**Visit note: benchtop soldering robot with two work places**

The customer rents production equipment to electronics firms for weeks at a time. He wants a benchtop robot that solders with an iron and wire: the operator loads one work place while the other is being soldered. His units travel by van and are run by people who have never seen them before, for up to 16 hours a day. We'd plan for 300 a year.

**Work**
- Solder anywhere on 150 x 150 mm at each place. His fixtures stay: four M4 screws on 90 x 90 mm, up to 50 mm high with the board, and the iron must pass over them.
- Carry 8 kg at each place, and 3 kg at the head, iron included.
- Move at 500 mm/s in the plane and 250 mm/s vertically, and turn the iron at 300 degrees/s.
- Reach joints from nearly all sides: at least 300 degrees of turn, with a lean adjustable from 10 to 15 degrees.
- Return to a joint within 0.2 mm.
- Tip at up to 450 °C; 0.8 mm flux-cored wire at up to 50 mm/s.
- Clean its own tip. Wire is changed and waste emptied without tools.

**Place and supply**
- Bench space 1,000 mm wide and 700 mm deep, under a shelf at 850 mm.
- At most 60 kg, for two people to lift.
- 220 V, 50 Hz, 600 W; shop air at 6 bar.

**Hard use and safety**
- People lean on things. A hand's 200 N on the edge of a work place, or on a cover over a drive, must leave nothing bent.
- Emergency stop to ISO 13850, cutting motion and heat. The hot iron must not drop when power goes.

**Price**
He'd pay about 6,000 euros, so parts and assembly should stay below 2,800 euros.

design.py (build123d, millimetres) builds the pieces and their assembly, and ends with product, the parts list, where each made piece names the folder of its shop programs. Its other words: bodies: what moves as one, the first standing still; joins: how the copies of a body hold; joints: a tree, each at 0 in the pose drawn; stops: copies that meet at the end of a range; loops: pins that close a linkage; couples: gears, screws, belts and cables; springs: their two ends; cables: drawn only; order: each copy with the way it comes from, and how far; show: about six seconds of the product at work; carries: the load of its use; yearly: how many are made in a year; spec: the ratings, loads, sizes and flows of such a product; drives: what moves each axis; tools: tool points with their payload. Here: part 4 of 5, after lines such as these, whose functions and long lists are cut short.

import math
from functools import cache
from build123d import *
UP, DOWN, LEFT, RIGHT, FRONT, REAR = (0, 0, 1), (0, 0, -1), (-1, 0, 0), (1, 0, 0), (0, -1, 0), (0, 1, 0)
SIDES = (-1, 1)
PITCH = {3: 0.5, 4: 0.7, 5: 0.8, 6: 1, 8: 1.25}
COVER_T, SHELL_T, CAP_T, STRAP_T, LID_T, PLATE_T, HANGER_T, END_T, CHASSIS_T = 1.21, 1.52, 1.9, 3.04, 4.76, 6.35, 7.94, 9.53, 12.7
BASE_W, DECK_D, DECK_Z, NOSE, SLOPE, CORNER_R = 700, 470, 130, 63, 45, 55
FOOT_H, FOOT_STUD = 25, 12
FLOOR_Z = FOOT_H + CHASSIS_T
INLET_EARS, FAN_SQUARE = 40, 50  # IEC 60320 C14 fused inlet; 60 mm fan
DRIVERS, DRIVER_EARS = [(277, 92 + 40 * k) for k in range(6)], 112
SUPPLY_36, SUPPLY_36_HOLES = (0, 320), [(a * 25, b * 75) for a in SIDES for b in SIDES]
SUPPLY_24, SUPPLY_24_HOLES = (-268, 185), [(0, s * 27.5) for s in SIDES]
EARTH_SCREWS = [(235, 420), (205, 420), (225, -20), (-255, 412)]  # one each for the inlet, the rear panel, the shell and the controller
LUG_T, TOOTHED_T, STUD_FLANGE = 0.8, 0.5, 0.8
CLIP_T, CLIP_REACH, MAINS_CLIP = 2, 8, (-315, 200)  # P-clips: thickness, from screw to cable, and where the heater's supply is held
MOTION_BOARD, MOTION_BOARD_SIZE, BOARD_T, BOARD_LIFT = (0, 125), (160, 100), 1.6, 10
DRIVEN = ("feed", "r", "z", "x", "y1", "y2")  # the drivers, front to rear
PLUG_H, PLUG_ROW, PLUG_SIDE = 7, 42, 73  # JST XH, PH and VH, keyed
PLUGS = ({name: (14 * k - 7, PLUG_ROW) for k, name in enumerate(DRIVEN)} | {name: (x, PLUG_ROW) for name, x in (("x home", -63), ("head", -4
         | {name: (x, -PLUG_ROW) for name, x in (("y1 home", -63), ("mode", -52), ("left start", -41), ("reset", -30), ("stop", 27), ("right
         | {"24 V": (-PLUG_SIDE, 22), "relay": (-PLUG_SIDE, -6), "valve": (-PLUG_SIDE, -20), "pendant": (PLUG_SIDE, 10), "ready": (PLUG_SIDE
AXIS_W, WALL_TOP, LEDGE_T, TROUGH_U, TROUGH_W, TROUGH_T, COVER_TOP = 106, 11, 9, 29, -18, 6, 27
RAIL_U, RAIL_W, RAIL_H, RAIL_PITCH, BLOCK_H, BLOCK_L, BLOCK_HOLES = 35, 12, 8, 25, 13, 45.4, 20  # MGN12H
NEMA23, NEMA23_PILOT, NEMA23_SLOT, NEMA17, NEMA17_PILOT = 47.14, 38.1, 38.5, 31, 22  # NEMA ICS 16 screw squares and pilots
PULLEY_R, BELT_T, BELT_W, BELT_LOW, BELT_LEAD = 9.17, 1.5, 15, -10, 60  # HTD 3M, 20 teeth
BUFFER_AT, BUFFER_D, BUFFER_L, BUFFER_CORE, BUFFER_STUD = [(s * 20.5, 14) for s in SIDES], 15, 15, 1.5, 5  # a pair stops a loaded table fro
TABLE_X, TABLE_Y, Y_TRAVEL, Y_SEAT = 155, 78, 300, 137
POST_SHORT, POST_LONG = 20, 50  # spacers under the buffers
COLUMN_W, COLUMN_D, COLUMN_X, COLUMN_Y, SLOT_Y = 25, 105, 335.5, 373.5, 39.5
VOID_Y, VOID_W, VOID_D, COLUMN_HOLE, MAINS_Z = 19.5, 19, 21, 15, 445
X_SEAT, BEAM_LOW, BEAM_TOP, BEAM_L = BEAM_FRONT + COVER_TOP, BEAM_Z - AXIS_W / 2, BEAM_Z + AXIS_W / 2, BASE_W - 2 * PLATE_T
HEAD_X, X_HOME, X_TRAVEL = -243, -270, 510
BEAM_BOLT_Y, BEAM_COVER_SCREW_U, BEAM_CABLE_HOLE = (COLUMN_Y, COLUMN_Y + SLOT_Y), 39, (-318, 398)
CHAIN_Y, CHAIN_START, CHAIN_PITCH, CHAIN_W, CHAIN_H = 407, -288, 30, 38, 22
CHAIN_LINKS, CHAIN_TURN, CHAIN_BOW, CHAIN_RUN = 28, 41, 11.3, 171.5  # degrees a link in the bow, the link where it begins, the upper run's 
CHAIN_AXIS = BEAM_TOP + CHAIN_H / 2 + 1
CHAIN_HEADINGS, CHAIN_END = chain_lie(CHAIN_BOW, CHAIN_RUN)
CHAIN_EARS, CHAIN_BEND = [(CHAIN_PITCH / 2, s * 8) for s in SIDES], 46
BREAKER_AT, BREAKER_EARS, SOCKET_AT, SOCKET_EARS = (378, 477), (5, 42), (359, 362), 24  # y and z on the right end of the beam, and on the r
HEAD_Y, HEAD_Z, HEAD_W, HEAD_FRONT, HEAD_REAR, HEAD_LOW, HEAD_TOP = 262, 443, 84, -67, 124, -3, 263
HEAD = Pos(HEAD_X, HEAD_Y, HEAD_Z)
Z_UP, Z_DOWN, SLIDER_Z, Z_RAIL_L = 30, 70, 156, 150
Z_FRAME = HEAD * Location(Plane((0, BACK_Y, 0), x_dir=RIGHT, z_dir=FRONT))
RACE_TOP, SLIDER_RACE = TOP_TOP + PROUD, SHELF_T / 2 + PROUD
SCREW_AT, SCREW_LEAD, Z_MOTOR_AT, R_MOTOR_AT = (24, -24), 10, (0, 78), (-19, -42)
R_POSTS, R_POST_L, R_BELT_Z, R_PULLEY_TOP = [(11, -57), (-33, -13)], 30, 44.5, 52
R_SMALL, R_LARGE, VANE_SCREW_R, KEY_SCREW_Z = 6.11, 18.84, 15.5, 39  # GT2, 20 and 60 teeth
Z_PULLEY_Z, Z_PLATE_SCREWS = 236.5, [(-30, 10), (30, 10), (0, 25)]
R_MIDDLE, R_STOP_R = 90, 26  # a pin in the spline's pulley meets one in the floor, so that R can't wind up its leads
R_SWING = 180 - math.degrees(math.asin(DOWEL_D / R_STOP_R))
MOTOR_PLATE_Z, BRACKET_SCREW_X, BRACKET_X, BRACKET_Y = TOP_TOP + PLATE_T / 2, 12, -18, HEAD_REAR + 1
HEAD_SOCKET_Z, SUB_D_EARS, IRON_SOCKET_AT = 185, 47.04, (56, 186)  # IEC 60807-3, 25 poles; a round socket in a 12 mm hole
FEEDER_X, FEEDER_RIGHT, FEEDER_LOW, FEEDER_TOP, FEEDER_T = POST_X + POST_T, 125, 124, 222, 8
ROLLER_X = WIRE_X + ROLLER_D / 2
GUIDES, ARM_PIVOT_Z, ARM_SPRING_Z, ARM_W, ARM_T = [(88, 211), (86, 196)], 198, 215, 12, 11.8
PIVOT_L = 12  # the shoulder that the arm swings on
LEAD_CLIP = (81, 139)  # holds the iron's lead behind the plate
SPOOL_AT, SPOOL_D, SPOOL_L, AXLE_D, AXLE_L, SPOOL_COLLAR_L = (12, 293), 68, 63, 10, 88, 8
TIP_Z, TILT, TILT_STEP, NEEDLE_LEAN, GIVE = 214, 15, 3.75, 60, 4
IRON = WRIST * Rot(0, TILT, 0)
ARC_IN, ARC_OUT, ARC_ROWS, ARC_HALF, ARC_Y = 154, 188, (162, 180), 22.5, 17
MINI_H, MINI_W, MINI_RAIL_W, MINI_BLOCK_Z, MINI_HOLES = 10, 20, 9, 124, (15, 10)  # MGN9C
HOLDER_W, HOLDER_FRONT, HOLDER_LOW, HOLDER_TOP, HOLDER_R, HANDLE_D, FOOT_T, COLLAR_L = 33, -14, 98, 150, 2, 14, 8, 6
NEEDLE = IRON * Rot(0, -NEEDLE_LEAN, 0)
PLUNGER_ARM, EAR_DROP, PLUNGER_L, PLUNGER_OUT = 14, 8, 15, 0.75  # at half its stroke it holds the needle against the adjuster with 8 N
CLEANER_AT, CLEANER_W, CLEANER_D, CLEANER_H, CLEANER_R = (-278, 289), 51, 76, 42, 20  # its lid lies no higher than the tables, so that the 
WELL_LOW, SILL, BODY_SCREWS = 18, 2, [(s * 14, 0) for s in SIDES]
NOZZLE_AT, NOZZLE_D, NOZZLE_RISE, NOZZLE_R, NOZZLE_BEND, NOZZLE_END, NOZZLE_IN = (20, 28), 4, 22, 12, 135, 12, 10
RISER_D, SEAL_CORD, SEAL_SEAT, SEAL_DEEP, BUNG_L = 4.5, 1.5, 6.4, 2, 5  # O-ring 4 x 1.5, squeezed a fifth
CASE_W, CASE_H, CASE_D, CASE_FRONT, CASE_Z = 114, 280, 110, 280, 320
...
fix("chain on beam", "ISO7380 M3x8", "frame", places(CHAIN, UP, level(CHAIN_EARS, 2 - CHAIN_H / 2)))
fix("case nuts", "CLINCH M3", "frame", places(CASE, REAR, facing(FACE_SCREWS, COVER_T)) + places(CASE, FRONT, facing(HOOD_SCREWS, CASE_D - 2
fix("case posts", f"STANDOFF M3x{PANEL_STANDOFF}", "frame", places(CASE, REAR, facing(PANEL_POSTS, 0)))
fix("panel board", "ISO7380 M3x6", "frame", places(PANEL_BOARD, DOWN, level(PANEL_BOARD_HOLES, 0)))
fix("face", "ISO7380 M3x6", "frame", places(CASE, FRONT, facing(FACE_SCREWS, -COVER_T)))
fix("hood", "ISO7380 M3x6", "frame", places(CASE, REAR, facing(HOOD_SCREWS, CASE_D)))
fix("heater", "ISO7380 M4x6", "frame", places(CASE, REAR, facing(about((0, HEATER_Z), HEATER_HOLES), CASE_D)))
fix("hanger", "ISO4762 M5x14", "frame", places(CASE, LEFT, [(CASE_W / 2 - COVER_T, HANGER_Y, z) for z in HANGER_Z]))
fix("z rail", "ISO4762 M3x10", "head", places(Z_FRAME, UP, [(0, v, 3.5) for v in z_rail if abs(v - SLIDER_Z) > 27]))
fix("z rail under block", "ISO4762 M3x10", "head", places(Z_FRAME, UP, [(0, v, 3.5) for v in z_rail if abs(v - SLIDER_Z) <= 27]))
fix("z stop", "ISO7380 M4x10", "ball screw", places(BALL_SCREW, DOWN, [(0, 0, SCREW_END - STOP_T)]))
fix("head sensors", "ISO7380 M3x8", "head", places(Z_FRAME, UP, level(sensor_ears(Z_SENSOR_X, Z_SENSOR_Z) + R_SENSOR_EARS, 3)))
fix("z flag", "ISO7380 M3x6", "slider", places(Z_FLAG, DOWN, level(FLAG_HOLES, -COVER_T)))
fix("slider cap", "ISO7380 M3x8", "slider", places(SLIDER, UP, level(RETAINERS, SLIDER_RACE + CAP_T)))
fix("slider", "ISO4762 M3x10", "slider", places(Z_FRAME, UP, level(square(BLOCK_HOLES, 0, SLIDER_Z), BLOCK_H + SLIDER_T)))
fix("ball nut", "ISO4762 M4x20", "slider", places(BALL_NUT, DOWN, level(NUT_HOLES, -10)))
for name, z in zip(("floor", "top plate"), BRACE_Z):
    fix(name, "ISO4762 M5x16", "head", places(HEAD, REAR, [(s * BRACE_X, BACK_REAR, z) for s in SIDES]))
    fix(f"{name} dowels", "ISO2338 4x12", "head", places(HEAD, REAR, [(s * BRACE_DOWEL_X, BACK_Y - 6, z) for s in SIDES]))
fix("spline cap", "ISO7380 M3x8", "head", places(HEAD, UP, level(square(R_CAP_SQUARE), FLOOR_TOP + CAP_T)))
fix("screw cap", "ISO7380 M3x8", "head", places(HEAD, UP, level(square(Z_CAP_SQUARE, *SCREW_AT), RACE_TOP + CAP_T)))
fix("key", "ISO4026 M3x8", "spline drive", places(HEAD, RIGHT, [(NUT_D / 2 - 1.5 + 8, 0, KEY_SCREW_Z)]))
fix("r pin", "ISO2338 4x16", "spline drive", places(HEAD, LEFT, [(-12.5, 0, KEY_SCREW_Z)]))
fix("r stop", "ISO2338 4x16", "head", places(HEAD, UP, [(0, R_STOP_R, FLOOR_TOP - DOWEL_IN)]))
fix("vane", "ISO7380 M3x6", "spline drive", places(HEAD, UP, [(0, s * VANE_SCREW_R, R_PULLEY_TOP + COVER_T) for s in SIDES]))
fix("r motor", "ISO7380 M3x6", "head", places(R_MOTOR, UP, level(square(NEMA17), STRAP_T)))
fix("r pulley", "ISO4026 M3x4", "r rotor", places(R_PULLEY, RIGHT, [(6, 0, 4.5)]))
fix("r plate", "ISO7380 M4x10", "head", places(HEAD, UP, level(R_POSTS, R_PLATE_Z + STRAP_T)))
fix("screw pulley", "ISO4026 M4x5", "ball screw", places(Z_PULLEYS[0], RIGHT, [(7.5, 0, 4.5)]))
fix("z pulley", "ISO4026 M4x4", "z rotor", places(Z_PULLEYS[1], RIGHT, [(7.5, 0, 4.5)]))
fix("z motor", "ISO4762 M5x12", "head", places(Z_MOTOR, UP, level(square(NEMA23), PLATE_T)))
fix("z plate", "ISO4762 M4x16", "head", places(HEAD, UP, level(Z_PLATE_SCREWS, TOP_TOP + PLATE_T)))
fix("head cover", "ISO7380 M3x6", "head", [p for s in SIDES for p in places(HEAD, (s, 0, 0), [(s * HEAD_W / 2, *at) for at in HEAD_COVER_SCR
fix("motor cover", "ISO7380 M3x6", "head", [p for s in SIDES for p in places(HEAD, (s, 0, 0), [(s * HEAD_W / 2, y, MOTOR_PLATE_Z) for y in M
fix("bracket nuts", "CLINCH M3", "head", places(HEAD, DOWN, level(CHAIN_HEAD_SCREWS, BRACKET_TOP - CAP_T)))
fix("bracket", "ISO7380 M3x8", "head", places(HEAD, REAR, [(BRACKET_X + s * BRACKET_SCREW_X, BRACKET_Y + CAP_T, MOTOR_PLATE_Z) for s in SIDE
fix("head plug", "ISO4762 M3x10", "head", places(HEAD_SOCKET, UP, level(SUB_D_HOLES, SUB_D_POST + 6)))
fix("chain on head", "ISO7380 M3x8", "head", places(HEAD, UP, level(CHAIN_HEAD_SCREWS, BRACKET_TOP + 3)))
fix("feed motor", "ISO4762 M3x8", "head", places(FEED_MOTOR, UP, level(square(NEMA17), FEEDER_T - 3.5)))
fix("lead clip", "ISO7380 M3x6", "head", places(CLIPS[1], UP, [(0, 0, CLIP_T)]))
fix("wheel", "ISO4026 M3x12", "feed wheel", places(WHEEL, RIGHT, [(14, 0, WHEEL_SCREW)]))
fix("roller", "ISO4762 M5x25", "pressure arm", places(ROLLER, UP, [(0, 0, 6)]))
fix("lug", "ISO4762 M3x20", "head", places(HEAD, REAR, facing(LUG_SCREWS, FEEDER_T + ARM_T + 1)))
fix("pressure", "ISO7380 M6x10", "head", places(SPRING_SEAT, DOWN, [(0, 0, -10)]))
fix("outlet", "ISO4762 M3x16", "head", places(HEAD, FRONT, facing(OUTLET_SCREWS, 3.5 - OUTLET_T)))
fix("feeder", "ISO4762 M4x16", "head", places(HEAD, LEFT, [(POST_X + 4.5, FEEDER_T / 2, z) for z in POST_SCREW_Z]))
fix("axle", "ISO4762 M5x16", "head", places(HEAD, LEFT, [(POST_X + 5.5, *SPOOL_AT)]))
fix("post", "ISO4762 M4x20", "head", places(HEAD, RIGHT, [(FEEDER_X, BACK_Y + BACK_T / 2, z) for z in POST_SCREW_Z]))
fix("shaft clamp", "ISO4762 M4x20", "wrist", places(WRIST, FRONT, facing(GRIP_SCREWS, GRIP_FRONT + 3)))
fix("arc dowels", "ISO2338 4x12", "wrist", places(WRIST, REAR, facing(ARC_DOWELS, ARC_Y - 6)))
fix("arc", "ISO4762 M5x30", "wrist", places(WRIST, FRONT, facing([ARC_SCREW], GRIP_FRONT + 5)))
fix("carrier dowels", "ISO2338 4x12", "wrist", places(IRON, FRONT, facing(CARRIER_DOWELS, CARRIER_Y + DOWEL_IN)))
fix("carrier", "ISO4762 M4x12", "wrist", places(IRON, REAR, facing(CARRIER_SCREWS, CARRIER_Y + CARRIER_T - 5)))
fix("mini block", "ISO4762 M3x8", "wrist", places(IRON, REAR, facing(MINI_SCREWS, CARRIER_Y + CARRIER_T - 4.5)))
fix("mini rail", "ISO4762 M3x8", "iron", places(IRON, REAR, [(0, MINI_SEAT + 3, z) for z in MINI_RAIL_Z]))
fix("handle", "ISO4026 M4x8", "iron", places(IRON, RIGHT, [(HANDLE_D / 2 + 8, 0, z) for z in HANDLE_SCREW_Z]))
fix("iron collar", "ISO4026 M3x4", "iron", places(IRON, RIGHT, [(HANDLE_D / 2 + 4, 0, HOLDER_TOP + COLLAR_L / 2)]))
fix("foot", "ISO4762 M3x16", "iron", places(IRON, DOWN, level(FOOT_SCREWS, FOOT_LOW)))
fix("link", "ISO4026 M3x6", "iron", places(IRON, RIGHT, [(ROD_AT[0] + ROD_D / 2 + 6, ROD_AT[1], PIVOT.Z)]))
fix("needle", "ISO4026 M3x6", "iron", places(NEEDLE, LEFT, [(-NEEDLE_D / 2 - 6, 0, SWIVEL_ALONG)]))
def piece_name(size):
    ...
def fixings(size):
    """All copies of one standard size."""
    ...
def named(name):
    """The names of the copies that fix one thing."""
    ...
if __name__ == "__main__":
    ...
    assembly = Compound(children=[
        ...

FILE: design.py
        *fixings("ISO4762 M4x10"),  # Cap screw M4x10
        *fixings("ISO4762 M4x12"),  # Cap screw M4x12
        *fixings("ISO4762 M4x16"),  # Cap screw M4x16
        *fixings("ISO4762 M4x20"),  # Cap screw M4x20
        *fixings("ISO4762 M5x10"),  # Cap screw M5x10
        *fixings("ISO4762 M5x12"),  # Cap screw M5x12
        *fixings("ISO4762 M5x14"),  # Cap screw M5x14
        *fixings("ISO4762 M5x16"),  # Cap screw M5x16
        *fixings("ISO4762 M5x25"),  # Cap screw M5x25
        *fixings("ISO4762 M5x30"),  # Cap screw M5x30
        *fixings("ISO4762 M5x40"),  # Cap screw M5x40
        *fixings("ISO4762 M6x25"),  # Cap screw M6x25
        *fixings("ISO4762 M6x30"),  # Cap screw M6x30
        *fixings("ISO7380 M3x6"),  # Button screw M3x6
        *fixings("ISO7380 M3x8"),  # Button screw M3x8
        *fixings("ISO7380 M3x10"),  # Button screw M3x10
        *fixings("ISO7380 M4x6"),  # Button screw M4x6
        *fixings("ISO7380 M4x8"),  # Button screw M4x8
        *fixings("ISO7380 M4x10"),  # Button screw M4x10
        *fixings("ISO7380 M4x12"),  # Button screw M4x12
        *fixings("ISO7380 M4x30"),  # Button screw M4x30
        *fixings("ISO7380 M5x16"),  # Button screw M5x16
        *fixings("ISO7380 M6x10"),  # Button screw M6x10
        *fixings("ISO10642 M4x16"),  # Countersunk screw M4x16
        *fixings("ISO10642 M5x20"),  # Countersunk screw M5x20
        *fixings("STANDOFF M3x12"),  # Standoff M3x12
    ])


# ---------------------------------------------------------------- product

def made(name, material, finish):
    return {name: {"folder": name.lower().replace(" ", "_"), "material": material, "finish": finish}}


def bought(what, *parts, **more):
    """A bought unit: its parts as (name, material, finish, grams)."""
    return {name: {"bought": what, "material": material, "finish": finish, **({"grams": grams} if grams else {}), **more.get(name.replace(" ", "_"), {})} for name, material, finish, grams in parts}


def threads(m, points, direction, depth, male=False, pitch=None):
    return {"threads": [{"male": male, "d": m, "pitch": pitch or PITCH[m], "from": list(p), "to": list(Vector(p) + Vector(direction) * depth)} for p in points]}


def both(*lists):
    return {"threads": [t for one in lists for t in one["threads"]]}


def copies(name, *numbers):
    return [f"{name}-{k}" for k in numbers]


def put(names, direction, travel, **more):
    return {"put": [names] if isinstance(names, str) else names, "from": list(direction), "travel": travel, **more}


def drive_in(name, **more):
    """The steps that put in the fixings of one thing, each along its own axis."""
    size, _, seats = FIXINGS[name]
    ways = [tuple(way(place)) for place in seats]
    travel = (float(size.split("x")[1]) if "x" in size else 0) + 4
    return [put([n for n, w in zip(named(name), ways) if w == one], one, travel, **more) for one in dict.fromkeys(ways)]


def group(name, *steps):
    return {"group": name, "steps": [s for step in steps for s in (step if isinstance(step, list) else [step])]}


def first(*names):
    return {"put": list(names)}


def bearing(name, k, direction):
    return put([f"{name} inner-{k}", f"{name} outer-{k}"], direction, 20)


AL, EXTRUDED, SHEET_AL, STEEL, STAINLESS = "aluminium 6061-T6", "aluminium 6063-T6", "aluminium 5052-H32", "steel DC01", "stainless steel 303"
WHITE, SILVER, ZINC, BLACK = "#eeeceb paint", "#cfcdd2 anodised aluminium", "zinc steel", "black plastic"
BLOCK_THREADS = threads(3, level(square(BLOCK_HOLES), BLOCK_H), DOWN, 3.5)
MOTOR_57_THREADS, BEZEL_THREAD = threads(5, level(square(NEMA23), 0), DOWN, 7.5), threads(22, [(0, 0, 1)], DOWN, 15, True, 1)
HUB_THREAD, CONTACT_THREAD = threads(4, [(8, 0, 4.5)], LEFT, 4), threads(22, [(0, 0, -SHELL_T)], DOWN, 13, pitch=1)
male = lambda m, z, length, pitch=None: threads(m, [(0, 0, z)], DOWN, length, True, pitch)

PIECES = {}
for name in ("Deck", "Skirt", "Rear panel", "Head cover", "Head cover side", "Motor cover", "Controller case", "Controller hood"):
    PIECES |= made(name, STEEL, WHITE)
for name in ("Home flag", "Home vane", "Spline cap", "Screw cap", "Slider cap", "Chain bracket", "R motor plate"):
    PIECES |= made(name, STEEL, ZINC)
for name in ("Tension block", "Belt clamp", "Back plate", "Head floor", "Top plate", "Slider", "Z motor plate", "Spool post", "Feeder plate", "Pressure arm", "Spring lug",
             "Shaft clamp", "Arc plate", "Carrier", "Foot plate", "Needle swivel", "Cleaner base", "Cleaner body", "Dross tray", "Hanger", "Spline hub"):
    PIECES |= made(name, AL, SILVER)
for name in ("Column", "Saddle"):
    PIECES |= made(name, EXTRUDED, SILVER)
for name in ("Feed wheel", "Pressure roller", "Wire guide", "Spool axle"):
    PIECES |= made(name, STAINLESS, "stainless steel")

for piece in (made("Chassis", AL, "aluminium"), made("Y channel", EXTRUDED, WHITE), made("Beam", EXTRUDED, WHITE), made("Beam end", AL, WHITE), made("Y end plate", AL, WHITE),
              made("Y cover", SHEET_AL, WHITE), made("Beam cover", SHEET_AL, WHITE), made("Fixture plate", AL, "#bdb6c0 anodised aluminium"),
              made("Outlet block", AL, "#ecebee anodised aluminium"), made("Iron block", AL, "#b3a69f anodised aluminium"), made("Needle link", AL, "black anodised aluminium"),
              made("Needle rod", "stainless steel 420", "stainless steel"), made("Cleaner lid", "stainless steel 304", "stainless steel"), made("Air nozzle", "stainless steel 304", "black paint"), made("Controller face", SHEET_AL, "#4b4849 paint"),
              made("Iron spring", "stainless steel 304", "stainless steel"), made("Pressure spring", "spring steel", "blackened steel"), made("Motion board", "FR4", "green"), made("Panel board", "FR4", "green"),
              bought("rubber machine foot 40 x 25, M8 stud", ("Foot", "rubber", "black rubber", 45), Foot=male(8, FOOT_H + FOOT_STUD, FOOT_STUD)),
              bought("legend holder 22 mm with card", ("Legend holder", "ABS", BLACK, 0), ("Legend card", "PC", "white plastic", 0)),
              bought("contact block with lock nut, 22 mm, 24 V 3 A", ("Contact block", "PA6", "#303338 plastic", 30), Contact_block=CONTACT_THREAD),
              bought("contact block with lock nut, 22 mm, two positive-break contacts, 24 V 3 A", ("Stop contact block", "PA6", "#303338 plastic", 40), Stop_contact_block=CONTACT_THREAD),
              bought("push button head 22 mm", ("Button bezel", "zinc", "chrome", 22), ("Blue cap", "PC", "#1a70c8 plastic", 0), ("Green cap", "PC", "#0b8a4e plastic", 0), ("Yellow cap", "PC", "#e3a41c plastic", 0), Button_bezel=BEZEL_THREAD),
              bought("selector switch head 22 mm", ("Selector bezel", "zinc", "chrome", 22), ("Selector knob", "PA6", BLACK, 0), Selector_bezel=BEZEL_THREAD),
              bought("emergency stop head 22 mm, 40 mm mushroom, twist release", ("Stop collar", "PA6", "#e8a030 plastic", 0), ("Stop mushroom", "PA6", "#d22c3c plastic", 0), Stop_collar=BEZEL_THREAD),
              bought("two-phase stepper driver DM542, 20 to 50 V, 4.2 A", ("Stepper driver", "aluminium", "black paint", 280)),
              bought("switching power supply 230 V to 36 V, 350 W", ("Drive supply", "aluminium", "aluminium", 760), Drive_supply=threads(4, level(SUPPLY_36_HOLES, 0), UP, 5.5)),
              bought("switching power supply 230 V to 24 V, 50 W", ("Logic supply", "aluminium", "aluminium", 230), Logic_supply=threads(3, level(SUPPLY_24_HOLES, 0), UP, 5.5)),
              bought("power relay, two poles 250 V 25 A with a mirror contact, coil 24 V 2 W", ("Stop relay", "PBT-GF30 V0", BLACK, 90)),
              bought("solenoid air valve 3/2, 24 V 3 W", ("Air valve", "aluminium", "aluminium", 100)),
              bought("miniature air filter regulator, 0.5 to 7 bar, with automatic drain, bracket and push-in ports for 6 mm tube", ("Filter regulator", "aluminium", "aluminium", 130)),
              bought("slotted wiring duct 30 x 40", ("Wiring duct", "PVC", "#8fa3ad plastic", 0)),
              bought("ring terminal M4, protective earth", ("Earth lug", "copper", "tin", 0)),
              bought("toothed lock washer DIN 6798 A 4.3", ("Earth washer", "spring steel", ZINC, 0)),
              bought("hex spacer M3 x 10, male and female", ("Board spacer", "brass", "brass", 0), Board_spacer=both(male(3, 0, 6), threads(3, [(0, 0, BOARD_LIFT)], DOWN, 8))),
              bought("hex spacer M4 x 30, male and female", ("Motor post", "steel", ZINC, 0), Motor_post=both(male(4, 0, 6), threads(4, [(0, 0, R_POST_L)], DOWN, 8))),
              bought("IEC 60320 C14 inlet with switch and fuse, 250 V 6 A", ("Mains inlet", "PA6", BLACK, 35)),
              bought("fan 60 x 15, 24 V 2 W", ("Fan", "PBT-GF30", BLACK, 35), Fan=threads(4, level(square(FAN_SQUARE), 0), UP, 15)),
              bought("push-in bulkhead union, 6 mm tube", ("Air union", "brass", "nickel", 0), Air_union=male(12, 0, 8, 1.5)),
              bought("cable gland M12 x 1.5", ("Cable gland", "PA6", BLACK, 0), Cable_gland=male(12, 0, 8, 1.5)),
              bought("push-in fitting M5, 4 mm tube, long", ("Tube fitting", "brass", "#b9a58c nickel", 0), Tube_fitting=male(5, 0, 5)),
              bought("push-in fitting M8, 4 mm tube", ("Air fitting", "brass", "nickel", 0), Air_fitting=male(8, 0, 8)),
              bought("D-sub panel socket, 25 poles 5 A, with threaded inserts", ("Head socket", "PBT-GF30 V0", "nickel", 0), Head_socket=threads(3, level(SUB_D_HOLES, -CAP_T), DOWN, SUB_D_FLANGE)),
              bought("D-sub jack post M3", ("Socket post", "brass", "nickel", 0), Socket_post=both(male(3, 0, 6), threads(3, [(0, 0, SUB_D_POST)], DOWN, 5))),
              bought("D-sub plug, 25 poles 5 A, in a hood with cable clamp", ("Head plug", "ABS V0", "#8c8f93 plastic", 0)),
              bought("round panel socket M12, six poles 5 A, keyed", ("Iron socket", "zinc", "nickel", 0), Iron_socket=both(male(12, 0, SOCKET_BACK, 1.5), male(12, 9, 7, 1))),
              bought("round plug M12, six poles 5 A, keyed, with cable clamp", ("Iron plug", "zinc", "nickel", 0), Iron_plug=threads(12, [(0, 0, 2)], UP, 8, pitch=1)),
              bought("linear guide MGN12H, 375 long", ("Y rail", "hardened steel", "steel", 242), ("Y block", "hardened steel", "steel", 54), Y_block=BLOCK_THREADS),
              bought("linear guide MGN12H, 600 long", ("X rail", "hardened steel", "steel", 387), ("X block", "hardened steel", "steel", 54), X_block=BLOCK_THREADS),
              bought("linear guide MGN12H, 150 long", ("Z rail", "hardened steel", "steel", 97), ("Z block", "hardened steel", "steel", 54), Z_block=BLOCK_THREADS),
              bought("linear guide MGN9C, 50 long", ("Iron rail", "hardened steel", "steel", 19), ("Iron guide", "hardened steel", "steel", 16), Iron_guide=threads(3, [(a * MINI_HOLES[0] / 2, b * MINI_HOLES[1] / 2, MINI_H) for a in SIDES for b in SIDES], DOWN, 3)),
              bought("timing belt HTD 810-3M-15", ("Y belt", "rubber", "black rubber", 0)), bought("timing belt HTD 1290-3M-15", ("X belt", "rubber", "black rubber", 0)),
              bought("timing belt HTD 270-3M-9", ("Z belt", "rubber", "black rubber", 0)), bought("timing belt 176-2GT-6", ("R belt", "rubber", "black rubber", 0)),
              bought("toothed belt clamp plate 3M-15", ("Belt jaw", "aluminium", SILVER, 0)),
              bought("timing pulley 20-3M-15, bore 8", ("Axis pulley", "aluminium", "aluminium", 0), Axis_pulley=HUB_THREAD),
              bought("timing pulley 20-3M-9, bore 8", ("Z pulley", "aluminium", "aluminium", 0), Z_pulley=HUB_THREAD),
              bought("timing pulley 20-3M-9, bore 6", ("Screw pulley", "aluminium", "aluminium", 0), Screw_pulley=HUB_THREAD),
              bought("timing pulley 20-2GT-6, bore 5", ("R pulley", "aluminium", "aluminium", 0), R_pulley=threads(3, [(7, 0, 4.5)], LEFT, 4.5)),
              bought("timing pulley 60-2GT-6, bore 25", ("Spline pulley", "aluminium", "aluminium", 0), Spline_pulley=both(threads(3, [(17.5, 0, KEY_SCREW_Z)], LEFT, 5), threads(3, [(0, s * VANE_SCREW_R, R_PULLEY_TOP) for s in SIDES], DOWN, 7))),
              bought("belt idler 3M-15 on two shielded ball bearings", ("Idler", "aluminium", "aluminium", 0), ("Idler core", "hardened steel", "steel", 0)),
              bought("stepper motor 57 x 56, 1.8 deg, 1.2 N m, 36 V 3 A", ("Axis motor", "steel", "black paint", 520), ("Axis rotor", "steel", "steel", 180), Axis_motor=MOTOR_57_THREADS),
              bought("stepper motor 57 x 56 with power-off brake 24 V, 1.2 N m, 36 V 3 A", ("Z motor", "steel", "black paint", 870), ("Z rotor", "steel", "steel", 180), Z_motor=MOTOR_57_THREADS),
              bought("stepper motor 42 x 40, 1.8 deg, 0.4 N m, 36 V 1.7 A", ("Small motor", "steel", "black paint", 215), ("Small rotor", "steel", "steel", 65), Small_motor=threads(3, level(square(NEMA17), 0), DOWN, 4.5)),
              bought("slotted photo sensor, NPN, 24 V", ("Home sensor", "PBT-GF30", BLACK, 0)),
              bought("diffuse photo sensor M4, range 10 mm, NPN, 24 V", ("Wire sensor", "stainless steel", "stainless steel", 0), Wire_sensor=male(4, 10.5, 10.5)),
              bought("rubber buffer 15 x 15, 55 Shore A, M4 stud", ("Buffer core", "steel", ZINC, 0), ("Buffer", "rubber", "black rubber", 0), Buffer_core=male(4, 0, BUFFER_STUD)),
              *[bought(f"hex spacer M4 x {n}, male and female", (f"Buffer post {n}", "steel", ZINC, 0), **{f"Buffer_post_{n}": both(male(4, 0, BUFFER_STUD), threads(4, [(0, 0, n)], DOWN, 8))}) for n in (POST_SHORT, POST_LONG)],
              bought("set collar 10 x 18 x 8", ("Spool collar", "stainless steel", "stainless steel", 0), Spool_collar=threads(3, [(AXLE_D / 2 + 4, 0, SPOOL_COLLAR_L / 2)], LEFT, 4)),
              bought("set collar 14 x 22 x 6", ("Iron collar", "aluminium", "black anodised aluminium", 0), Iron_collar=threads(3, [(HANDLE_D / 2 + 4, 0, COLLAR_L / 2)], LEFT, 4)),
              bought("spring plunger M4 x 15, stroke 1.5, 4.5 to 12.5 N", ("Plunger body", "steel", "blackened steel", 0), ("Plunger pin", "hardened steel", "steel", 0), Plunger_body=male(4, PLUNGER_L, PLUNGER_L)),
              bought("stop washer 18 x 4, urethane on steel, for M4", ("Stop washer", "steel", "blackened steel", 0)),
              bought("P-clip for 6 mm cable", ("Mains clip", "PA6", BLACK, 0)), bought("P-clip for 5 mm cable", ("Lead clip", "PA6", BLACK, 0)),
              bought("earthing weld stud M4 x 8, flange 9", ("Earth stud", "steel", "copper", 0), Earth_stud=male(4, 8, 8 - STUD_FLANGE)),
              bought("T-nut M5, slot 6", ("T-nut", "steel", ZINC, 0), **{"T-nut": threads(5, [(0, 0, -0.4)], DOWN, 4.8)}),
              bought("rubber grommet 22", ("Beam grommet", "rubber", "black rubber", 0)),
              bought("rubber grommet 15", ("Column grommet", "rubber", "black rubber", 0)), bought("rubber grommet 7", ("Sensor grommet", "rubber", "black rubber", 0)),
              bought("rubber grommet 7 for sheet", ("Deck grommet", "rubber", "black rubber", 0)),
              bought("drag chain 22 x 38 outside, pitch 30, R38, 28 links", *[(f"Chain {part}", "PA6", "#1d1d20 plastic", 0) for part in ("foot", "link", "head")]),
              bought("two-pole circuit breaker 230 V 6 A in a surface box", ("Breaker box", "ABS V0", "#cdc3b4 plastic", 260), ("Breaker lid", "PC", "#4a1f1c plastic", 30), Breaker_box=threads(4, [(0, z, 0) for z in BREAKER_EARS], UP, 11)),
              bought("surface box with nine-pin D-sub socket", ("Pendant socket box", "ABS", "#b5ab96 plastic", 110)),
              bought("ball screw 1210 with flanged nut, ends machined", ("Ball screw", "hardened steel", "steel", 135), ("Ball nut", "hardened steel", "steel", 130), Ball_screw=both(male(8, Z_PULLEY_Z - 0.5, 7.5, 1), threads(4, [(0, 0, SCREW_END)], UP, 9))),
              bought("ball spline 10 mm with nut, end machined", ("Spline shaft", "hardened steel", "steel", 120), ("Spline nut", "hardened steel", "steel", 60), Spline_shaft=male(8, SPLINE_NECK + 20, 7.5, 1)),
              bought("angular contact ball bearing 708A", ("Screw bearing inner", "hardened steel", "steel", 0), ("Screw bearing outer", "hardened steel", "steel", 0)),
              bought("spacer ring 8 x 11 x 2", ("Bearing spacer", "steel", "steel", 0)), bought("spacer 5.2 x 8 x 12", ("Roller spacer", "steel", ZINC, 0)),
              bought("shoulder screw 5 x 12, M4", ("Arm pivot", "hardened steel", "blackened steel", 0), Arm_pivot=male(4, -PIVOT_L, 6)),
              bought("shoulder screw 4 x 20, M3", ("Spring guide", "hardened steel", "blackened steel", 0), Spring_guide=male(3, -FOOT_T - GIVE - SPRING_POCKET, 6)),
              bought("knurled thumb screw M3 x 8", ("Rod thumb screw", "stainless steel", "stainless steel", 0), Rod_thumb_screw=male(3, 0, 8)),
              bought("knurled thumb screw M3 x 6", ("Spool thumb screw", "stainless steel", "stainless steel", 0), Spool_thumb_screw=male(3, 0, 6)),
              bought("knurled thumb screw M3 x 20", ("Needle adjuster", "stainless steel", "stainless steel", 0), Needle_adjuster=male(3, 0, 20)),
              bought("knurled thumb screw M3 x 16", ("Swivel knob", "steel", "blackened steel", 0), Swivel_knob=male(3, 0, 16)),
              bought("spool of flux-cored solder wire 0.8 mm", ("Spool", "PP", "#168a52 plastic", 0), ("Solder wire", "tin", "#c9bfae nickel", 140)),
              bought("high-frequency soldering iron 150 W with temperature sensor", ("Iron handle", "aluminium", "black anodised aluminium", 40), ("Iron barrel", "stainless steel", "#a98766 steel", 35), ("Iron tip", "copper", "blackened steel", 0)),
              bought("solder feed needle for 0.8 mm wire", ("Needle", "stainless steel", "stainless steel", 0)),
              bought("high-frequency heater module 230 V 150 W with over-temperature cut-out", ("Heater module", "aluminium", "aluminium", 650), Heater_module=threads(4, level(HEATER_HOLES, 0), UP, 5.5)),
              bought("LED display module, three digits, 5 V", ("Display", "PC", "#343d2f plastic", 0)), bought("tactile key 12 x 12 with cap", ("Key", "PA6", "#2b9be0 plastic", 0))):
    PIECES |= piece
for name, size in (("Hub bearing", 6805), ("Spline bearing", 698), ("Roller bearing", 625)):
    PIECES |= {f"{name} {ring}": {"bought": f"BEARING {size}"} for ring in ("inner", "outer")}
PIECES["Wire guide"] |= threads(4, [(0, 0, -1.6)], DOWN, 5.4, True)
PIECES["Feeder plate"] |= threads(4, facing(GUIDES, 0), REAR, FEEDER_T)
PIECES |= {"Earth nut": {"bought": "ISO4032 M4"}, "Lock nut": {"bought": "ISO4035 M8x1"}, "Panel nut": {"bought": "ISO4035 M12x1.5"}, "Nozzle seal": {"bought": f"ORING {NOZZLE_D}x{SEAL_CORD}"}}
BRIGHT = ("ISO7380", "ISO10642", "ISO4762 M4x12")  # the heads on covers and tables
PIECES |= {piece_name(size): {"bought": size, **({"finish": "nickel"} if size.startswith(BRIGHT) else {})} for size, _, _ in FIXINGS.values()}

BODIES = {"frame": ["Chassis-1"]}
for a in AXES:
    k = a.number
    BODIES[a.body] = [f"{n}-{k}" for n in ("Saddle", "Belt clamp", "Belt jaw", "Home flag")] + (copies("X block", 1, 2) if a is X_AXIS else copies("Y block", 2 * k - 1, 2 * k) + [f"Fixture plate-{k}"])
    BODIES[f"{a.name} rotor"], BODIES[f"{a.name} idler"] = [f"Axis rotor-{k}", f"Axis pulley-{k}"], [f"Idler-{k}"]
one = lambda *names: [f"{n}-1" for n in names]
BODIES["head"] += one("Back plate", "Z rail", "Top plate", "Screw cap", "Z motor plate", "Z motor", "Z belt", "Head floor", "Spline cap", "R motor plate", "R belt", "Head cover", "Head cover side", "Motor cover", "Chain bracket", "Chain head",
                      "Spool post", "Feeder plate", "Arm pivot", "Spring lug", "Pressure spring", "Outlet block", "Wire sensor", "Tube fitting", "Lead clip", "Spool axle", "Spool collar", "Spool thumb screw", "Head socket", "Head plug")
BODIES["head"] += [c for n in ("Screw bearing outer", "Hub bearing outer", "Motor post", "Small motor", "Wire guide", "Socket post") for c in copies(n, 1, 2)] + copies("Home sensor", 4, 5) + ["Iron socket-2", "Iron plug-2", "Panel nut-5"]
BODIES |= {"slider": one("Z block", "Slider", "Slider cap", "Ball nut") + ["Home flag-4"] + copies("Spline bearing outer", 1, 2),
           "ball screw": one("Ball screw", "Screw pulley", "Stop washer") + copies("Screw bearing inner", 1, 2) + ["Bearing spacer-2", "Lock nut-2"],
           "z rotor": one("Z rotor", "Z pulley"),
           "wrist": one("Spline shaft", "Bearing spacer", "Lock nut", "Shaft clamp", "Arc plate", "Carrier", "Iron guide", "Spring guide", "Iron spring") + copies("Spline bearing inner", 1, 2),
           "spline drive": one("Spline nut", "Spline hub", "Spline pulley", "Home vane") + copies("Hub bearing inner", 1, 2),
           "r rotor": one("Small rotor", "R pulley"),
           "iron": one("Iron rail", "Iron block", "Foot plate", "Iron handle", "Iron barrel", "Iron tip", "Needle rod", "Rod thumb screw", "Needle link", "Needle adjuster", "Needle swivel", "Swivel knob", "Needle",
                       "Iron collar", "Plunger body", "Plunger pin"),
           "spool": one("Spool", "Solder wire"),
           "feed wheel": ["Small rotor-2", "Feed wheel-1"],
           "pressure arm": one("Pressure arm", "Roller spacer", "Roller bearing inner"),
           "pressure roller": one("Pressure roller", "Roller bearing outer")}
ROLLING = range(1, CHAIN_LINKS - 1)
BODIES |= {f"link {k}": [f"Chain link-{k}"] for k in ROLLING}
for name, (_, body, _) in FIXINGS.items():
    BODIES[body] += named(name)


def joint(name, kind, parent, body, frame, direction=UP, **more):
    return {"name": name, "type": kind, "on": parent, "moves": body, "at": point(frame), "axis": way(frame, direction), **more}


ARM_OPEN = 2.85
JOINTS = [joint(a.name, "slide", "frame", a.body, a.saddle, REAR, range=[0, Y_TRAVEL]) for a in Y_AXES]
# X and R run their whole way with the iron raised, and Z with the head between the tables; over a table the controller stops Z at its top. The leads have slack for one turn of R
JOINTS += [joint("x", "slide", "frame", "head", X_AXIS.saddle, REAR, range=[X_HOME - HEAD_X, X_HOME + X_TRAVEL - HEAD_X], after={"z": Z_UP}),
           joint("z", "slide", "head", "slider", Z_FRAME * Pos(0, SLIDER_Z, RAIL_H), REAR, range=[-Z_DOWN, Z_UP], after={"x": -HEAD_X}),
           joint("r", "hinge", "slider", "wrist", SLIDER, range=[R_MIDDLE - R_SWING, R_MIDDLE + R_SWING], after={"z": Z_UP}),
           joint("give", "slide", "wrist", "iron", IRON * Pos(0, ARC_Y, MINI_BLOCK_Z), range=[0, GIVE]),
           joint("feed", "hinge", "head", "feed wheel", WHEEL, DOWN), joint("spool", "hinge", "head", "spool", AXLE * Pos(0, 0, SPOOL_L / 2)),
           joint("ball screw", "hinge", "head", "ball screw", BALL_SCREW * Pos(0, 0, RACE_TOP - 7)), joint("z rotor", "hinge", "head", "z rotor", Z_MOTOR),
           joint("spline drive", "hinge", "head", "spline drive", HEAD * Pos(0, 0, HUB_SEAT + 7)), joint("r rotor", "hinge", "head", "r rotor", R_MOTOR, DOWN),
           joint("pressure arm", "hinge", "head", "pressure arm", HEAD * Pos(ROLLER_X, FEEDER_T + ARM_T / 2, ARM_PIVOT_Z), FRONT, range=[0, ARM_OPEN]),
           joint("pressure roller", "hinge", "pressure arm", "pressure roller", ROLLER * Pos(0, 0, 3.5))]
for k in ROLLING:
    bent = CHAIN_HEADINGS[k] - CHAIN_HEADINGS[k - 1]
    JOINTS += [joint(f"link {k}", "hinge", f"link {k - 1}" if k > 1 else "frame", f"link {k}", LINKS[k], FRONT, range=[-bent, CHAIN_BEND - bent], limp=True)]
COUPLES = [{"follows": "ball screw", "drive": "z", "ratio": -360 / SCREW_LEAD, "between": ["Ball screw-1", "Ball nut-1"], "unit": True},
           {"follows": "z rotor", "drive": "ball screw", "between": ["Z pulley-1", "Screw pulley-1"], "belt": "Z belt-1"},
           {"follows": "spline drive", "drive": "r", "ratio": 1, "between": ["Spline nut-1", "Spline shaft-1"]},
           {"follows": "r rotor", "drive": "spline drive", "between": ["R pulley-1", "Spline pulley-1"], "belt": "R belt-1"},
           {"follows": "pressure roller", "drive": "feed", "between": ["Pressure roller-1", "Feed wheel-1"], "friction": True}]
belt_of = lambda a: "X belt-1" if a is X_AXIS else f"Y belt-{a.number}"
for a in AXES:
    JOINTS += [joint(f"{a.name} rotor", "hinge", "frame", f"{a.name} rotor", a.rotor), joint(f"{a.name} idler", "hinge", "frame", f"{a.name} idler", a.frame * Pos(0, a.idler, 0))]
    COUPLES += [{"follows": f"{a.name} rotor", "drive": a.name, "ratio": 360 / BELT_LEAD, "between": [f"Axis pulley-{a.number}", f"Belt clamp-{a.number}"], "belt": belt_of(a)},
                {"follows": f"{a.name} idler", "drive": f"{a.name} rotor", "between": [f"Idler-{a.number}", f"Axis pulley-{a.number}"], "belt": belt_of(a)}]

JOINS = [["Deck-1", "Skirt-1", "weld"], ["Head cover-1", "Head cover side-1", "weld"],  # TIG, corner to corner, ground flush
         ["Air nozzle-1", "Cleaner lid-1", "solder"], ["Roller bearing outer-1", "Pressure roller-1", "glue"]]  # silver solder; anaerobic retaining compound
JOINS += [[c, "Panel board-1", "solder"] for c in ["Display-1"] + copies("Key", 1, 2, 3)]
for name, host in (("deck nuts", "Deck-1"), ("rear nuts", "Rear panel-1"), ("case nuts", "Controller case-1"), ("case posts", "Controller case-1"), ("bracket nuts", "Chain bracket-1"),
                   ("floor dowels", "Head floor-1"), ("top plate dowels", "Top plate-1"), ("arc dowels", "Shaft clamp-1"), ("carrier dowels", "Carrier-1"), ("r pin", "Spline pulley-1"), ("r stop", "Head floor-1"),
                   ("chassis dowels", "Chassis-1"), *((f"column {k} dowel", f"Column-{k}") for k in (1, 2)), *((f"{a.name} end dowels", f"Y channel-{a.number}") for a in Y_AXES), *((f"{a.name} dowels", f"Saddle-{a.number}") for a in AXES)):
    JOINS += [[c, host, "press"] for c in named(name)]
JOINS += [[f"Earth stud-{k}", host, "weld"] for k, (host, _) in enumerate(BONDS, 1)]  # before coating, and masked
JOINS += [["Shaft clamp-1", "Spline shaft-1", "clamp"], ["Dross tray-1", "Cleaner body-1", "rests"]]


def axis_steps(a):
    """Rails and sensor go into a channel or the beam. The drive is belted and clamped on the bench, and drawn in from the motor's end, idler first."""
    k, up, along = a.number, way(a.frame), way(a.frame, REAR)
    guides = [("X", j) for j in (1, 2)] if a is X_AXIS else [("Y", j) for j in (2 * k - 1, 2 * k)]
    return [put(f"Sensor grommet-{k}", up, 40), put(f"Home sensor-{k}", up, 40), *drive_in(f"{a.name} sensor"), *[put([f"{n} rail-{j}", f"{n} block-{j}"], up, 25) for n, j in guides], *drive_in(f"{a.name} rails"),
            *drive_in(f"{a.name} rails under blocks", aside={f"{n} block-{j}": [100 * v for v in along] for n, j in guides}),
            put(f"@{a.name} drive", along, a.motor - a.idler + 90), *drive_in(f"{a.name} motor"), put(f"Tension block-{k}", way(a.frame, FRONT), 50), *drive_in(f"{a.name} idler")]


def bench_steps(a):
    k, up = a.number, way(a.frame)
    down = [-v for v in up]
    return [group(f"{a.name} drive", first(f"Axis motor-{k}", f"Axis rotor-{k}"), put(f"Axis pulley-{k}", up, 35), drive_in(f"{a.name} pulley"), put([f"Idler-{k}", f"Idler core-{k}"], up, 40),
                  {"put": [belt_of(a)], "in_place": "wound"}, put(f"Belt clamp-{k}", way(a.frame, RIGHT), 10), put(f"Belt jaw-{k}", up, 35), drive_in(f"{a.name} jaw")),
            group(f"{a.name} saddle", first(f"Saddle-{k}"), drive_in(f"{a.name} dowels"), put(f"Home flag-{k}", down, 20), drive_in(f"{a.name} flag")),
            *[group(f"{a.name} end {j}", first(host), buffered(host)) for j, (host, _, _) in enumerate(a.ends, 1)]]


def buffered(host):
    """The buffers of an end plate, on their spacers."""
    steps = []
    for k, (own, place, post) in enumerate(BUFFERS, 1):
        if own == host:
            steps += [put(f"Buffer post {post}-{[p for _, _, p in BUFFERS[:k]].count(post)}", way(place), 10)] if post else []
            steps += [put([f"Buffer core-{k}", f"Buffer-{k}"], way(place), 10)]
    return steps


def end_steps(a, screws):
    """Both ends go on. The jack screw draws the idler out to 60 N in each run of the belt, and only then is the idler's screw tightened."""
    return [put(f"@{a.name} end 1", way(a.frame, FRONT), 75), put("@right end" if a is X_AXIS else f"@{a.name} end 2", way(a.frame, REAR), 75), *drive_in(screws), *drive_in(f"{a.name} jack")]


def earthed(host):
    """The studs of a sheet, each with its lug, toothed washer and nut."""
    return [put(f"Earth {part}-{k}", way(place), 12) for k, (own, place) in enumerate(BONDS, 1) if own == host for part in ("stud", "lug", "washer", "nut")]


def saddle_steps(a):
    """The saddle is screwed to its blocks and to the belt's clamp from the open side."""
    return [put(f"@{a.name} saddle", way(a.frame), 50), *drive_in(f"{a.name} saddle"), *drive_in(f"{a.name} clamp")]


HEADS = [["Button bezel-1", "Blue cap-1"], ["Selector bezel-1", "Selector knob-1"], ["Button bezel-2", "Green cap-1"], ["Stop collar-1", "Stop mushroom-1"], ["Button bezel-3", "Yellow cap-1"], ["Button bezel-4", "Green cap-2"]]
CONTACTS = copies("Contact block", 1, 2, 3) + ["Stop contact block-1"] + copies("Contact block", 4, 5)

along_iron, on_chassis = way(IRON), range(len(BONDS) + 1, len(LUGS) + 1)
ORDER = [
    *[step for a in AXES for step in bench_steps(a)],
    *[group(f"{a.name} module", first(f"Y channel-{a.number}"), drive_in(f"{a.name} end dowels"), axis_steps(a), end_steps(a, f"{a.name} ends")) for a in Y_AXES],
    *[group(f"column {k}", first(f"Column-{k}"), drive_in(f"column {k} dowel")) for k in (1, 2)],
    group("shell", first("Skirt-1"), put("Deck-1", UP, 80), earthed("Skirt-1"), drive_in("deck nuts"), put("Deck grommet-1", UP, 10),
          *[[put([f"Legend holder-{k}", f"Legend card-{k}"], way(place), 10), put(head, way(place), 25), put(contact, way(place, DOWN), 16)] for k, (place, head, contact) in enumerate(zip(BUTTONS, HEADS, CONTACTS), 1)]),
    group("rear", first("Rear panel-1"), earthed("Rear panel-1"), drive_in("rear nuts"), put("Mains inlet-1", REAR, 35), drive_in("inlet"), put("Fan-1", FRONT, 25), drive_in("fan"), put("Air union-1", REAR, 15), put("Panel nut-1", FRONT, 15)),
    group("cleaner lid", first("Cleaner lid-1"), put("Air nozzle-1", UP, 25)),
    group("cleaner", first("Cleaner body-1"), drive_in("bung"), put("Air fitting-1", FRONT, 12), put("Cleaner base-1", DOWN, 10), drive_in("cleaner body"), put("Nozzle seal-1", UP, 10), put("@cleaner lid", UP, 20), drive_in("cleaner lid")),
    group("beam", first("Beam-1"), axis_steps(X_AXIS), saddle_steps(X_AXIS), put("Beam grommet-1", UP, 10)),
    group("right end", first("@x end 2"), put(["Breaker box-1", "Breaker lid-1"], RIGHT, 20), drive_in("breaker")),
    group("slider", first("Slider-1"), bearing("Spline bearing", 1, UP), bearing("Spline bearing", 2, UP), put("Home flag-4", UP, 30), drive_in("z flag")),
    group("r motor", first("Small motor-1", "Small rotor-1"), put("R motor plate-1", DOWN, 30), drive_in("r motor"), put("R pulley-1", DOWN, 25), drive_in("r pulley")),
    group("spline pulley", first("Spline pulley-1"), drive_in("r pin")),
    group("r drive", first("Head floor-1"), drive_in("r stop"), bearing("Hub bearing", 1, UP), bearing("Hub bearing", 2, UP), put("Spline cap-1", UP, 10), drive_in("spline cap"), put("Spline hub-1", DOWN, 45),
          put("@spline pulley", UP, 25), put(["Spline nut-1", "Spline shaft-1"], UP, 105), drive_in("key"), put("Home vane-1", UP, 125), drive_in("vane"),
          put(copies("Motor post", 1, 2), UP, 15), put("@r motor", UP, 40), drive_in("r plate"), {"put": ["R belt-1"], "in_place": "wound"}),
    group("top plate", first("Top plate-1"), bearing("Screw bearing", 1, UP), bearing("Screw bearing", 2, UP), put("Screw cap-1", UP, 10), drive_in("screw cap")),
    group("z motor", first("Z motor-1", "Z rotor-1"), put("Z motor plate-1", UP, 35), drive_in("z motor"), put("Z pulley-1", UP, 25), drive_in("z pulley")),
    group("head cover", first("Head cover-1"), put("Head cover side-1", RIGHT, 10)),
    group("chain bracket", first("Chain bracket-1"), drive_in("bracket nuts"), put("Head socket-1", FRONT, 15), put(copies("Socket post", 1, 2), REAR, 10), put("Iron socket-2", FRONT, 15), put("Panel nut-5", REAR, 15)),
    group("chain", first("Chain foot-1"), [{"put": [c], "in_place": "opened"} for c in copies("Chain link", *range(1, CHAIN_LINKS - 1)) + ["Chain head-1"]]),  # sprung over the pins
    group("roller", first("Pressure roller-1"), bearing("Roller bearing", 1, FRONT)),
    group("feeder", first("Feeder plate-1"), put(["Small motor-2", "Small rotor-2"], REAR, 30), drive_in("feed motor"), put("Feed wheel-1", FRONT, 20), drive_in("wheel"), put(copies("Wire guide", 1, 2), FRONT, 12),
          put("Pressure arm-1", REAR, 50), put("Arm pivot-1", REAR, 25), put("Roller spacer-1", FRONT, 25), put("@roller", FRONT, 20), drive_in("roller"),
          put("Spring lug-1", REAR, 50), drive_in("lug"), put("Pressure spring-1", LEFT, 30), drive_in("pressure"),
          put("Outlet block-1", FRONT, 20), drive_in("outlet"), put("Wire sensor-1", REAR, 20), put("Tube fitting-1", DOWN, 10), put("Lead clip-1", REAR, 50), drive_in("lead clip"),
          put("Spool post-1", LEFT, 20), drive_in("feeder"), put("Spool axle-1", RIGHT, 20), drive_in("axle"), put(["Spool-1", "Solder wire-1"], RIGHT, 90), put("Spool collar-1", RIGHT, 25), put("Spool thumb screw-1", REAR, 10)),
    group("carrier", first("Carrier-1"), drive_in("carrier dowels")),
    group("iron", first("Iron handle-1", "Iron barrel-1", "Iron tip-1"), put("Iron collar-1", along_iron, 30), drive_in("iron collar")),  # set to a gauge from the tip, so that every iron seats alike
    group("needle link", first("Needle link-1"), put(["Plunger body-1", "Plunger pin-1"], along_iron, 15)),
    group("iron block", first("Iron block-1"), put(["Iron rail-1", "Iron guide-1"], REAR, 15), drive_in("mini rail"), put("@carrier", REAR, 15), drive_in("mini block"),
          put("Iron spring-1", way(IRON, DOWN), 20), put("Foot plate-1", way(IRON, DOWN), 15), drive_in("foot"), put("Spring guide-1", way(IRON, DOWN), 32),
          put("@iron", along_iron, 190), drive_in("handle"), put("Needle rod-1", along_iron, 60), put("Rod thumb screw-1", FRONT, 12),
          put("@needle link", way(IRON, DOWN), 15), drive_in("link"), put("Needle swivel-1", FRONT, 15), put("Swivel knob-1", FRONT, 20), put("Needle-1", way(NEEDLE), 90), drive_in("needle"), put("Needle adjuster-1", along_iron, 20)),
    group("iron unit", first("Shaft clamp-1"), drive_in("arc dowels"), put("Arc plate-1", REAR, 15), drive_in("arc"), {"put": ["@iron block"], "path": [[0, 5.5, 0], [0, 0, -45]]}, drive_in("carrier")),
    group("head", first("Back plate-1"), put(["Z rail-1", "Z block-1"], FRONT, 20), drive_in("z rail"), drive_in("z rail under block", aside={"Z block-1": [0, 0, -60]}),
          put(copies("Home sensor", 4, 5), FRONT, 25), drive_in("head sensors"), put("@slider", FRONT, 30), drive_in("slider"), put("Slider cap-1", UP, 15), drive_in("slider cap"), put(["Ball screw-1", "Ball nut-1"], DOWN, 260), drive_in("ball nut"),
          put("@top plate", UP, 50), drive_in("top plate dowels"), drive_in("top plate"), put("Bearing spacer-2", UP, 30), put("Lock nut-2", UP, 30), put("Screw pulley-1", UP, 25), drive_in("screw pulley"),
          put("Stop washer-1", DOWN, 10), drive_in("z stop"), put("@r drive", DOWN, 175), drive_in("floor dowels"), drive_in("floor"), put("Bearing spacer-1", UP, 15), put("Lock nut-1", UP, 15),
          put("@z motor", UP, 100), drive_in("z plate"), {"put": ["Z belt-1"], "in_place": "wound"}, put("@iron unit", DOWN, 30), drive_in("shaft clamp")),
    group("panel board", first("Panel board-1"), put(["Display-1"] + copies("Key", 1, 2, 3), FRONT, 10)),
    group("controller case", first("Controller case-1"), earthed("Controller case-1"), drive_in("case nuts"), drive_in("case posts"), put("@panel board", REAR, 25), drive_in("panel board"), put("Controller face-1", FRONT, 15), drive_in("face")),
    group("controller hood", first("Controller hood-1"), earthed("Controller hood-1"), put(copies("Cable gland", 1, 2) + ["Iron socket-1"], REAR, 12), put(copies("Panel nut", 2, 3, 4), FRONT, 15), put("Heater module-1", FRONT, 115), drive_in("heater")),

    first("Chassis-1"), *drive_in("chassis dowels"),  # it lies on trestles, open from below, until its feet go on
    put(copies("Stepper driver", *range(1, 7)) + one("Drive supply", "Logic supply", "Stop relay", "Air valve", "Mains clip") + copies("Earth lug", *on_chassis) + copies("Wiring duct", 1, 2) + copies("Board spacer", 1, 2, 3, 4), UP, 20),
    put("Motion board-1", UP, 20), put(copies("Earth washer", *on_chassis), UP, 10), *[step for name in ("drivers", "36 V supply", "24 V supply", "relay", "valve", "earth", "mains clip", "ducts", "motion board") for step in drive_in(name)],
    put("@y1 module", UP, 100), put("@y2 module", UP, 100), *drive_in("Y modules"), put("@column 1", UP, 120), put("@column 2", UP, 120), *drive_in("columns"), put(copies("Foot", 1, 2, 3, 4), DOWN, 15),
    *[step for a in Y_AXES for step in (*saddle_steps(a), put(f"Y cover-{a.number}", UP, 45), *drive_in(f"{a.name} cover"), put(f"Fixture plate-{a.number}", UP, 15), *drive_in(f"{a.name} load"))],
    put("Column grommet-1", LEFT, 10), put("Column grommet-2", RIGHT, 10), put(copies("T-nut", 1, 3), UP, 250), put(copies("T-nut", 2, 4), UP, 100),
    put("@beam", UP, 30), *drive_in("beam"), *end_steps(X_AXIS, "beam ends"), put("Beam cover-1", FRONT, 25), *drive_in("beam cover"),
    put("@rear", REAR, 50), *drive_in("rear panel"), put("@shell", FRONT, DECK_D + NOSE + 10), *drive_in("skirt"), *drive_in("deck"),  # ten screws free the shell for service
    put("Filter regulator-1", REAR, 20), *drive_in("filter"),
    put("@cleaner", UP, 20), *drive_in("cleaner"), {"put": ["Dross tray-1"], "path": [[0, 0, SILL + 1], [0, CLEANER_D, 0]]},
    put("@head", FRONT, 150), *drive_in("x load"), put("@head cover", FRONT, 120), *drive_in("head cover"), put("@chain bracket", REAR, 20), *drive_in("bracket"),
    put("Motor cover-1", UP, 130), *drive_in("motor cover"), put("@feeder", RIGHT, 20), *drive_in("post"), put("@chain", REAR, 50), *drive_in("chain on beam"), *drive_in("chain on head"),
    put("Pendant socket box-1", RIGHT, 20), *drive_in("socket"), put("Hanger-1", LEFT, 20), put("@controller hood", LEFT, 20), *drive_in("hanger"), put("@controller case", FRONT, 120), *drive_in("hood"),
    put("Head plug-1", REAR, 15), *drive_in("head plug"), put("Iron plug-1", REAR, 12), put("Iron plug-2", FRONT, 12)]

# ---------------------------------------------------------------- cables

def laid(d, corners, body="frame", frame=WORLD):
    """A cable's way along straight runs, with bends of three diameters."""
    corners = [(frame * Pos(*c)).position for c in dict.fromkeys(corners)]
    runs = [(b - a).normalized() for a, b in zip(corners, corners[1:])]
    stations = [(corners[0], runs[0])]
    for corner, before, after in zip(corners[1:], runs, runs[1:]):
        cut = 3.05 * d * math.tan(math.radians(before.get_angle(after)) / 2)
        stations += [(corner - before * cut, before), (corner + after * cut, after)] if cut > 0.1 else []
    return [[body, list(p), list(t)] for p, t in stations + [(corners[-1], runs[-1])]]


def hung(start, points, end):
    """A free loop from one station to another, through (body, x, y, z)."""
    line = [Vector(*start[1])] + [Vector(*p[1:]) for p in points] + [Vector(*end[1])]
    return [start] + [[p[0], list(b), list(((b - a).normalized() + (c - b).normalized()).normalized())] for p, a, b, c in zip(points, line, line[1:], line[2:])] + [end]


def station(body, frame, at, direction):
    return [body, point(frame, *at), way(frame, direction)]


def cable(d, *parts, finish="black rubber"):
    return {"d": d, "finish": finish, "through": [s for part in parts for s in part]}


def wire(d, *corners, finish="black rubber"):
    return cable(d, laid(d, corners), finish=finish)


def pair(row, *corners):
    """Two wires, one on each pole of a PH socket whose poles lie along row."""
    return [wire(1.6, *[(x + s * row[0], y + s * row[1], z) for x, y, z in corners], finish=finish) for s, finish in zip(SIDES, ("#b03028 plastic", "black plastic"))]


def plug(name, z):
    """Out of a socket of the motion board, up to the height z."""
    x, y = about(MOTION_BOARD, [PLUGS[name]])[0]
    return [(x, y, FLOOR_Z + BOARD_LIFT + BOARD_T + PLUG_H), (x, y, z)]


def terminal(name, x, lane, reach):
    """Out of a driver's terminals, along the lane in front of them and under the right channel, to reach."""
    (at, y), z = DRIVERS[DRIVEN.index(name)], FLOOR_Z + 76
    return [(at + x, y - 12, z), (at + x, y - lane, z), (at - 63, y - lane, z), (at - 83, y - lane, z - 10), (reach, y - lane, z - 10)]


def up_column(row, k):
    """Into the left column's rear hollow and up into the beam."""
    x, y, z = -COLUMN_X + 5.2 * k + 0.2, COLUMN_Y + VOID_Y + 5.7 * row, 66 + 6 * k
    return [(-285 + 6 * k, y, z), (x, y, z), (x, y, BEAM_LOW + 40)]


def along_chain(lane):
    bodies = ["frame"] + [f"link {k}" for k in ROLLING] + ["head"]
    return [station(body, link, (CHAIN_PITCH / 2, 5.5 * lane, 0), RIGHT) for body, link in zip(bodies, LINKS)]


def to_head(lane, y_turn, end):
    """Out of the chain's end, round in a loop, and from behind to a plug or socket."""
    y, z = CHAIN_Y - HEAD_Y + 5.5 * lane, CHAIN_END[1] - HEAD_Z
    return laid(5, [(-44, y, z), (-62 + lane, y, z), (-62 + lane, y_turn, end[2]), (end[0], y_turn, end[2]), end], "head", HEAD)


def head_cable(start, row, k, lane):
    (x, y), z = about(BEAM_CABLE_HOLE, [(5.4 * k - 2.7, 2.7 * row)])[0], CHAIN_AXIS + 1
    hood = (BRACKET_X, BRACKET_Y + CAP_T + SUB_D_HOOD, HEAD_SOCKET_Z + 5 * lane + 2.5)
    return cable(5, laid(5, [*start, *up_column(row, k), (x, y, BEAM_TOP - 28), (x, y, z), (CHAIN_START, CHAIN_Y + 5.5 * lane, z)]), along_chain(lane), to_head(lane, hood[1] + 17, hood))


def branch(pin, *corners):
    """A flat lead inside the head, from the back of its socket."""
    y, z = BRACKET_Y - SUB_D_BACK, HEAD_SOCKET_Z + 5 * pin
    return cable(2, laid(2, [(BRACKET_X, y, z), (BRACKET_X, y - 6.5, z), *corners], "head", HEAD))


def phases(pin, *corners):
    """A motor's lead inside the head: a flat pair for each of its two windings."""
    return [branch(pin, *corners), branch(pin + 0.5, *[(x, y, z + 2.5) for x, y, z in corners])]


def motor_lead(name, x):
    return [*terminal(name, -22, 29, x), (x, 340, 80)]


def button_lead(k, name):
    x, y, z = point(BUTTONS[k], 0, 10 if k < 4 else 0, -SHELL_T - 40)
    turn, ends = ((x, 9, z) if k < 4 else (x, y, 72)), plug(name, z if k < 4 else 72)
    return wire(3, (x, y, z), turn, (ends[0][0], *turn[1:]), *ends[::-1])


def on_lug(k):
    return EARTH_SCREWS[k][0] + 14, EARTH_SCREWS[k][1], FLOOR_Z + 2


def off_stud(k, height):
    return tuple(point(LUGS[k], 14, 0, LUG_T + height))


def to_controller(side):
    """From the left column's window up its rear hollow, out through the grommet, and in through the controller's right gland."""
    y, z, x = VOID_REAR + 1.6 * side, SOCKET_AT[1] - 4, LINK_X - 1.6 * side
    return [(-300, y, 76), (-336, y, 76), (-336, y, z), (-361, y, z), (x, 430, z + 10), (x, 430, LINK_Z), (x, GLAND_Y - 30, LINK_Z)]


CLIPPED_X, CLIPPED_Y, CLIPPED_Z = MAINS_CLIP[0] - CLIP_REACH, FEEDER_T + 3.5, LEAD_CLIP[1] - CLIP_REACH
MAINS, EARTH, GREY, CLEAR_TUBE = "#3a3a3c plastic", "#8aa82a plastic", "#8c8f93 plastic", "#e9e4dc plastic"
VOID_REAR, GLAND_Y, TERMINAL_Z, AIR_Z = COLUMN_Y + VOID_Y, CASE_FRONT + CASE_D, FLOOR_Z + 18, FLOOR_Z + 12
HEATER_TOP, LEAD_W = CASE_Z + HEATER_Z + 75, TROUGH_W + 8
PANEL_ENDS = {name: tuple(point(PANEL_BOARD, *at, -PLUG_H)) for name, at in PANEL_PLUGS.items()}
behind = lambda name, y: (PANEL_ENDS[name][0], CASE_FRONT + y, PANEL_ENDS[name][2])
(LINK_X, LINK_Z), (IN_X, IN_Z), (OUT_X, OUT_Z) = about((CASE.position.X, CASE_Z), GLANDS + [CASE_SOCKET_AT])
# Supply rails
#   220 V, 6 A: inlet with switch and fuse -> breaker -> logic supply and the stop relay's contacts -> drive supply and heater module (150 W); 3 x 0.75 mm2
#   Earth, one wire and a toothed washer on each terminal: inlet -> bare chassis -> the studs of rear panel, shell and controller hood;
#     hood -> controller case, and hood -> heater module -> the iron's barrel
#   36 V, 9.7 A: drive supply -> each of the six drivers (4.2 A peak), 2 x 0.75 mm2
#   24 V, 2.2 A: logic supply -> motion board, which makes 5 V and 3.3 V and feeds sensors, buttons, brake, valve, relay and fan
#   12 V, 0.2 A: heater module -> panel board
# Drives: motion board sockets feed, r, z, x, y1, y2 (step, direction, enable) -> driver -> motor, 4 x 0.5 mm2 (3 A); z, r and feed through the left column, the beam, the chain and the head's plug
# Brake (z): socket "head", released only while the stop circuit is shut. Valve and fan: their own sockets
# Sensors: x, y1 and y2 home on their own sockets; z home, r home and the wire sensor on socket "head". The steppers run open loop, without encoders
# Stop button: two contacts, one in each lead of the stop relay's coil, so that either cuts drives and heater. The first also drops the brake, which is fed through a diode:
#   a short in the head's cable can't hold the relay in. The relay's mirror contact must read shut before each reset
# Buttons reset, mode, run, left start, right start: optocoupler inputs. Teach pendant: RS-485 on socket "pendant", behind a TVS array
# Iron: heater module and the panel board's socket "thermocouple" -> socket on the controller -> screened lead with compensating cores, through the chain -> socket on the head -> the iron's own plug
# Ready: panel board -> socket "ready" of the motion board; a cycle starts and goes on only while the tip is at its set temperature
# Air, 6 bar: filter regulator, set to 2 bar -> union through the rear panel -> valve -> through the deck -> the cleaner's fitting -> drillings in its body -> nozzle
# Cables are tied to both end links of the chain; those to the shell and the controller's case have a loop to reach their plugs and nuts
CABLES = [
    wire(6, (275, 442, 80), (275, VOID_REAR + 3.2, 80), (341, VOID_REAR + 3.2, 80), (330, VOID_REAR + 3.2, MAINS_Z), (BASE_W / 2, VOID_REAR + 3.2, MAINS_Z), finish=MAINS),
    wire(6, (BASE_W / 2, VOID_REAR - 3.2, MAINS_Z), (330, VOID_REAR - 3.2, MAINS_Z), (341, VOID_REAR - 3.2, 62), (230, VOID_REAR - 3.2, 62), (200, 345, 92), (-235, 345, 92), (-235, 143, 92), (-235, 143, TERMINAL_Z), finish=MAINS),
    wire(3, (265, 442, 66), (265, 420, 66), (262, 420, FLOOR_Z + 2), on_lug(0), finish=EARTH),
    wire(3, off_stud(0, 0), off_stud(0, 22), on_lug(1), finish=EARTH),
    wire(3, off_stud(1, 0), off_stud(1, 22), (250, -35, FLOOR_Z + 12), on_lug(2), finish=EARTH),
    wire(3, on_lug(3), (*on_lug(3)[:2], 76), *to_controller(-1), off_stud(2, 26), off_stud(2, 0), finish=EARTH),
    wire(3, off_stud(3, 0), off_stud(3, 14), (*off_stud(3, 14)[:2], HEATER_TOP), finish=EARTH),
    wire(3, off_stud(4, 0), off_stud(4, 70), off_stud(5, 22), off_stud(5, 0), finish=EARTH),
    wire(5, (-245, 143, TERMINAL_Z), (-245, 143, 102), (-278, 105, 102), (-278, 105, FLOOR_Z + 46), finish=MAINS),
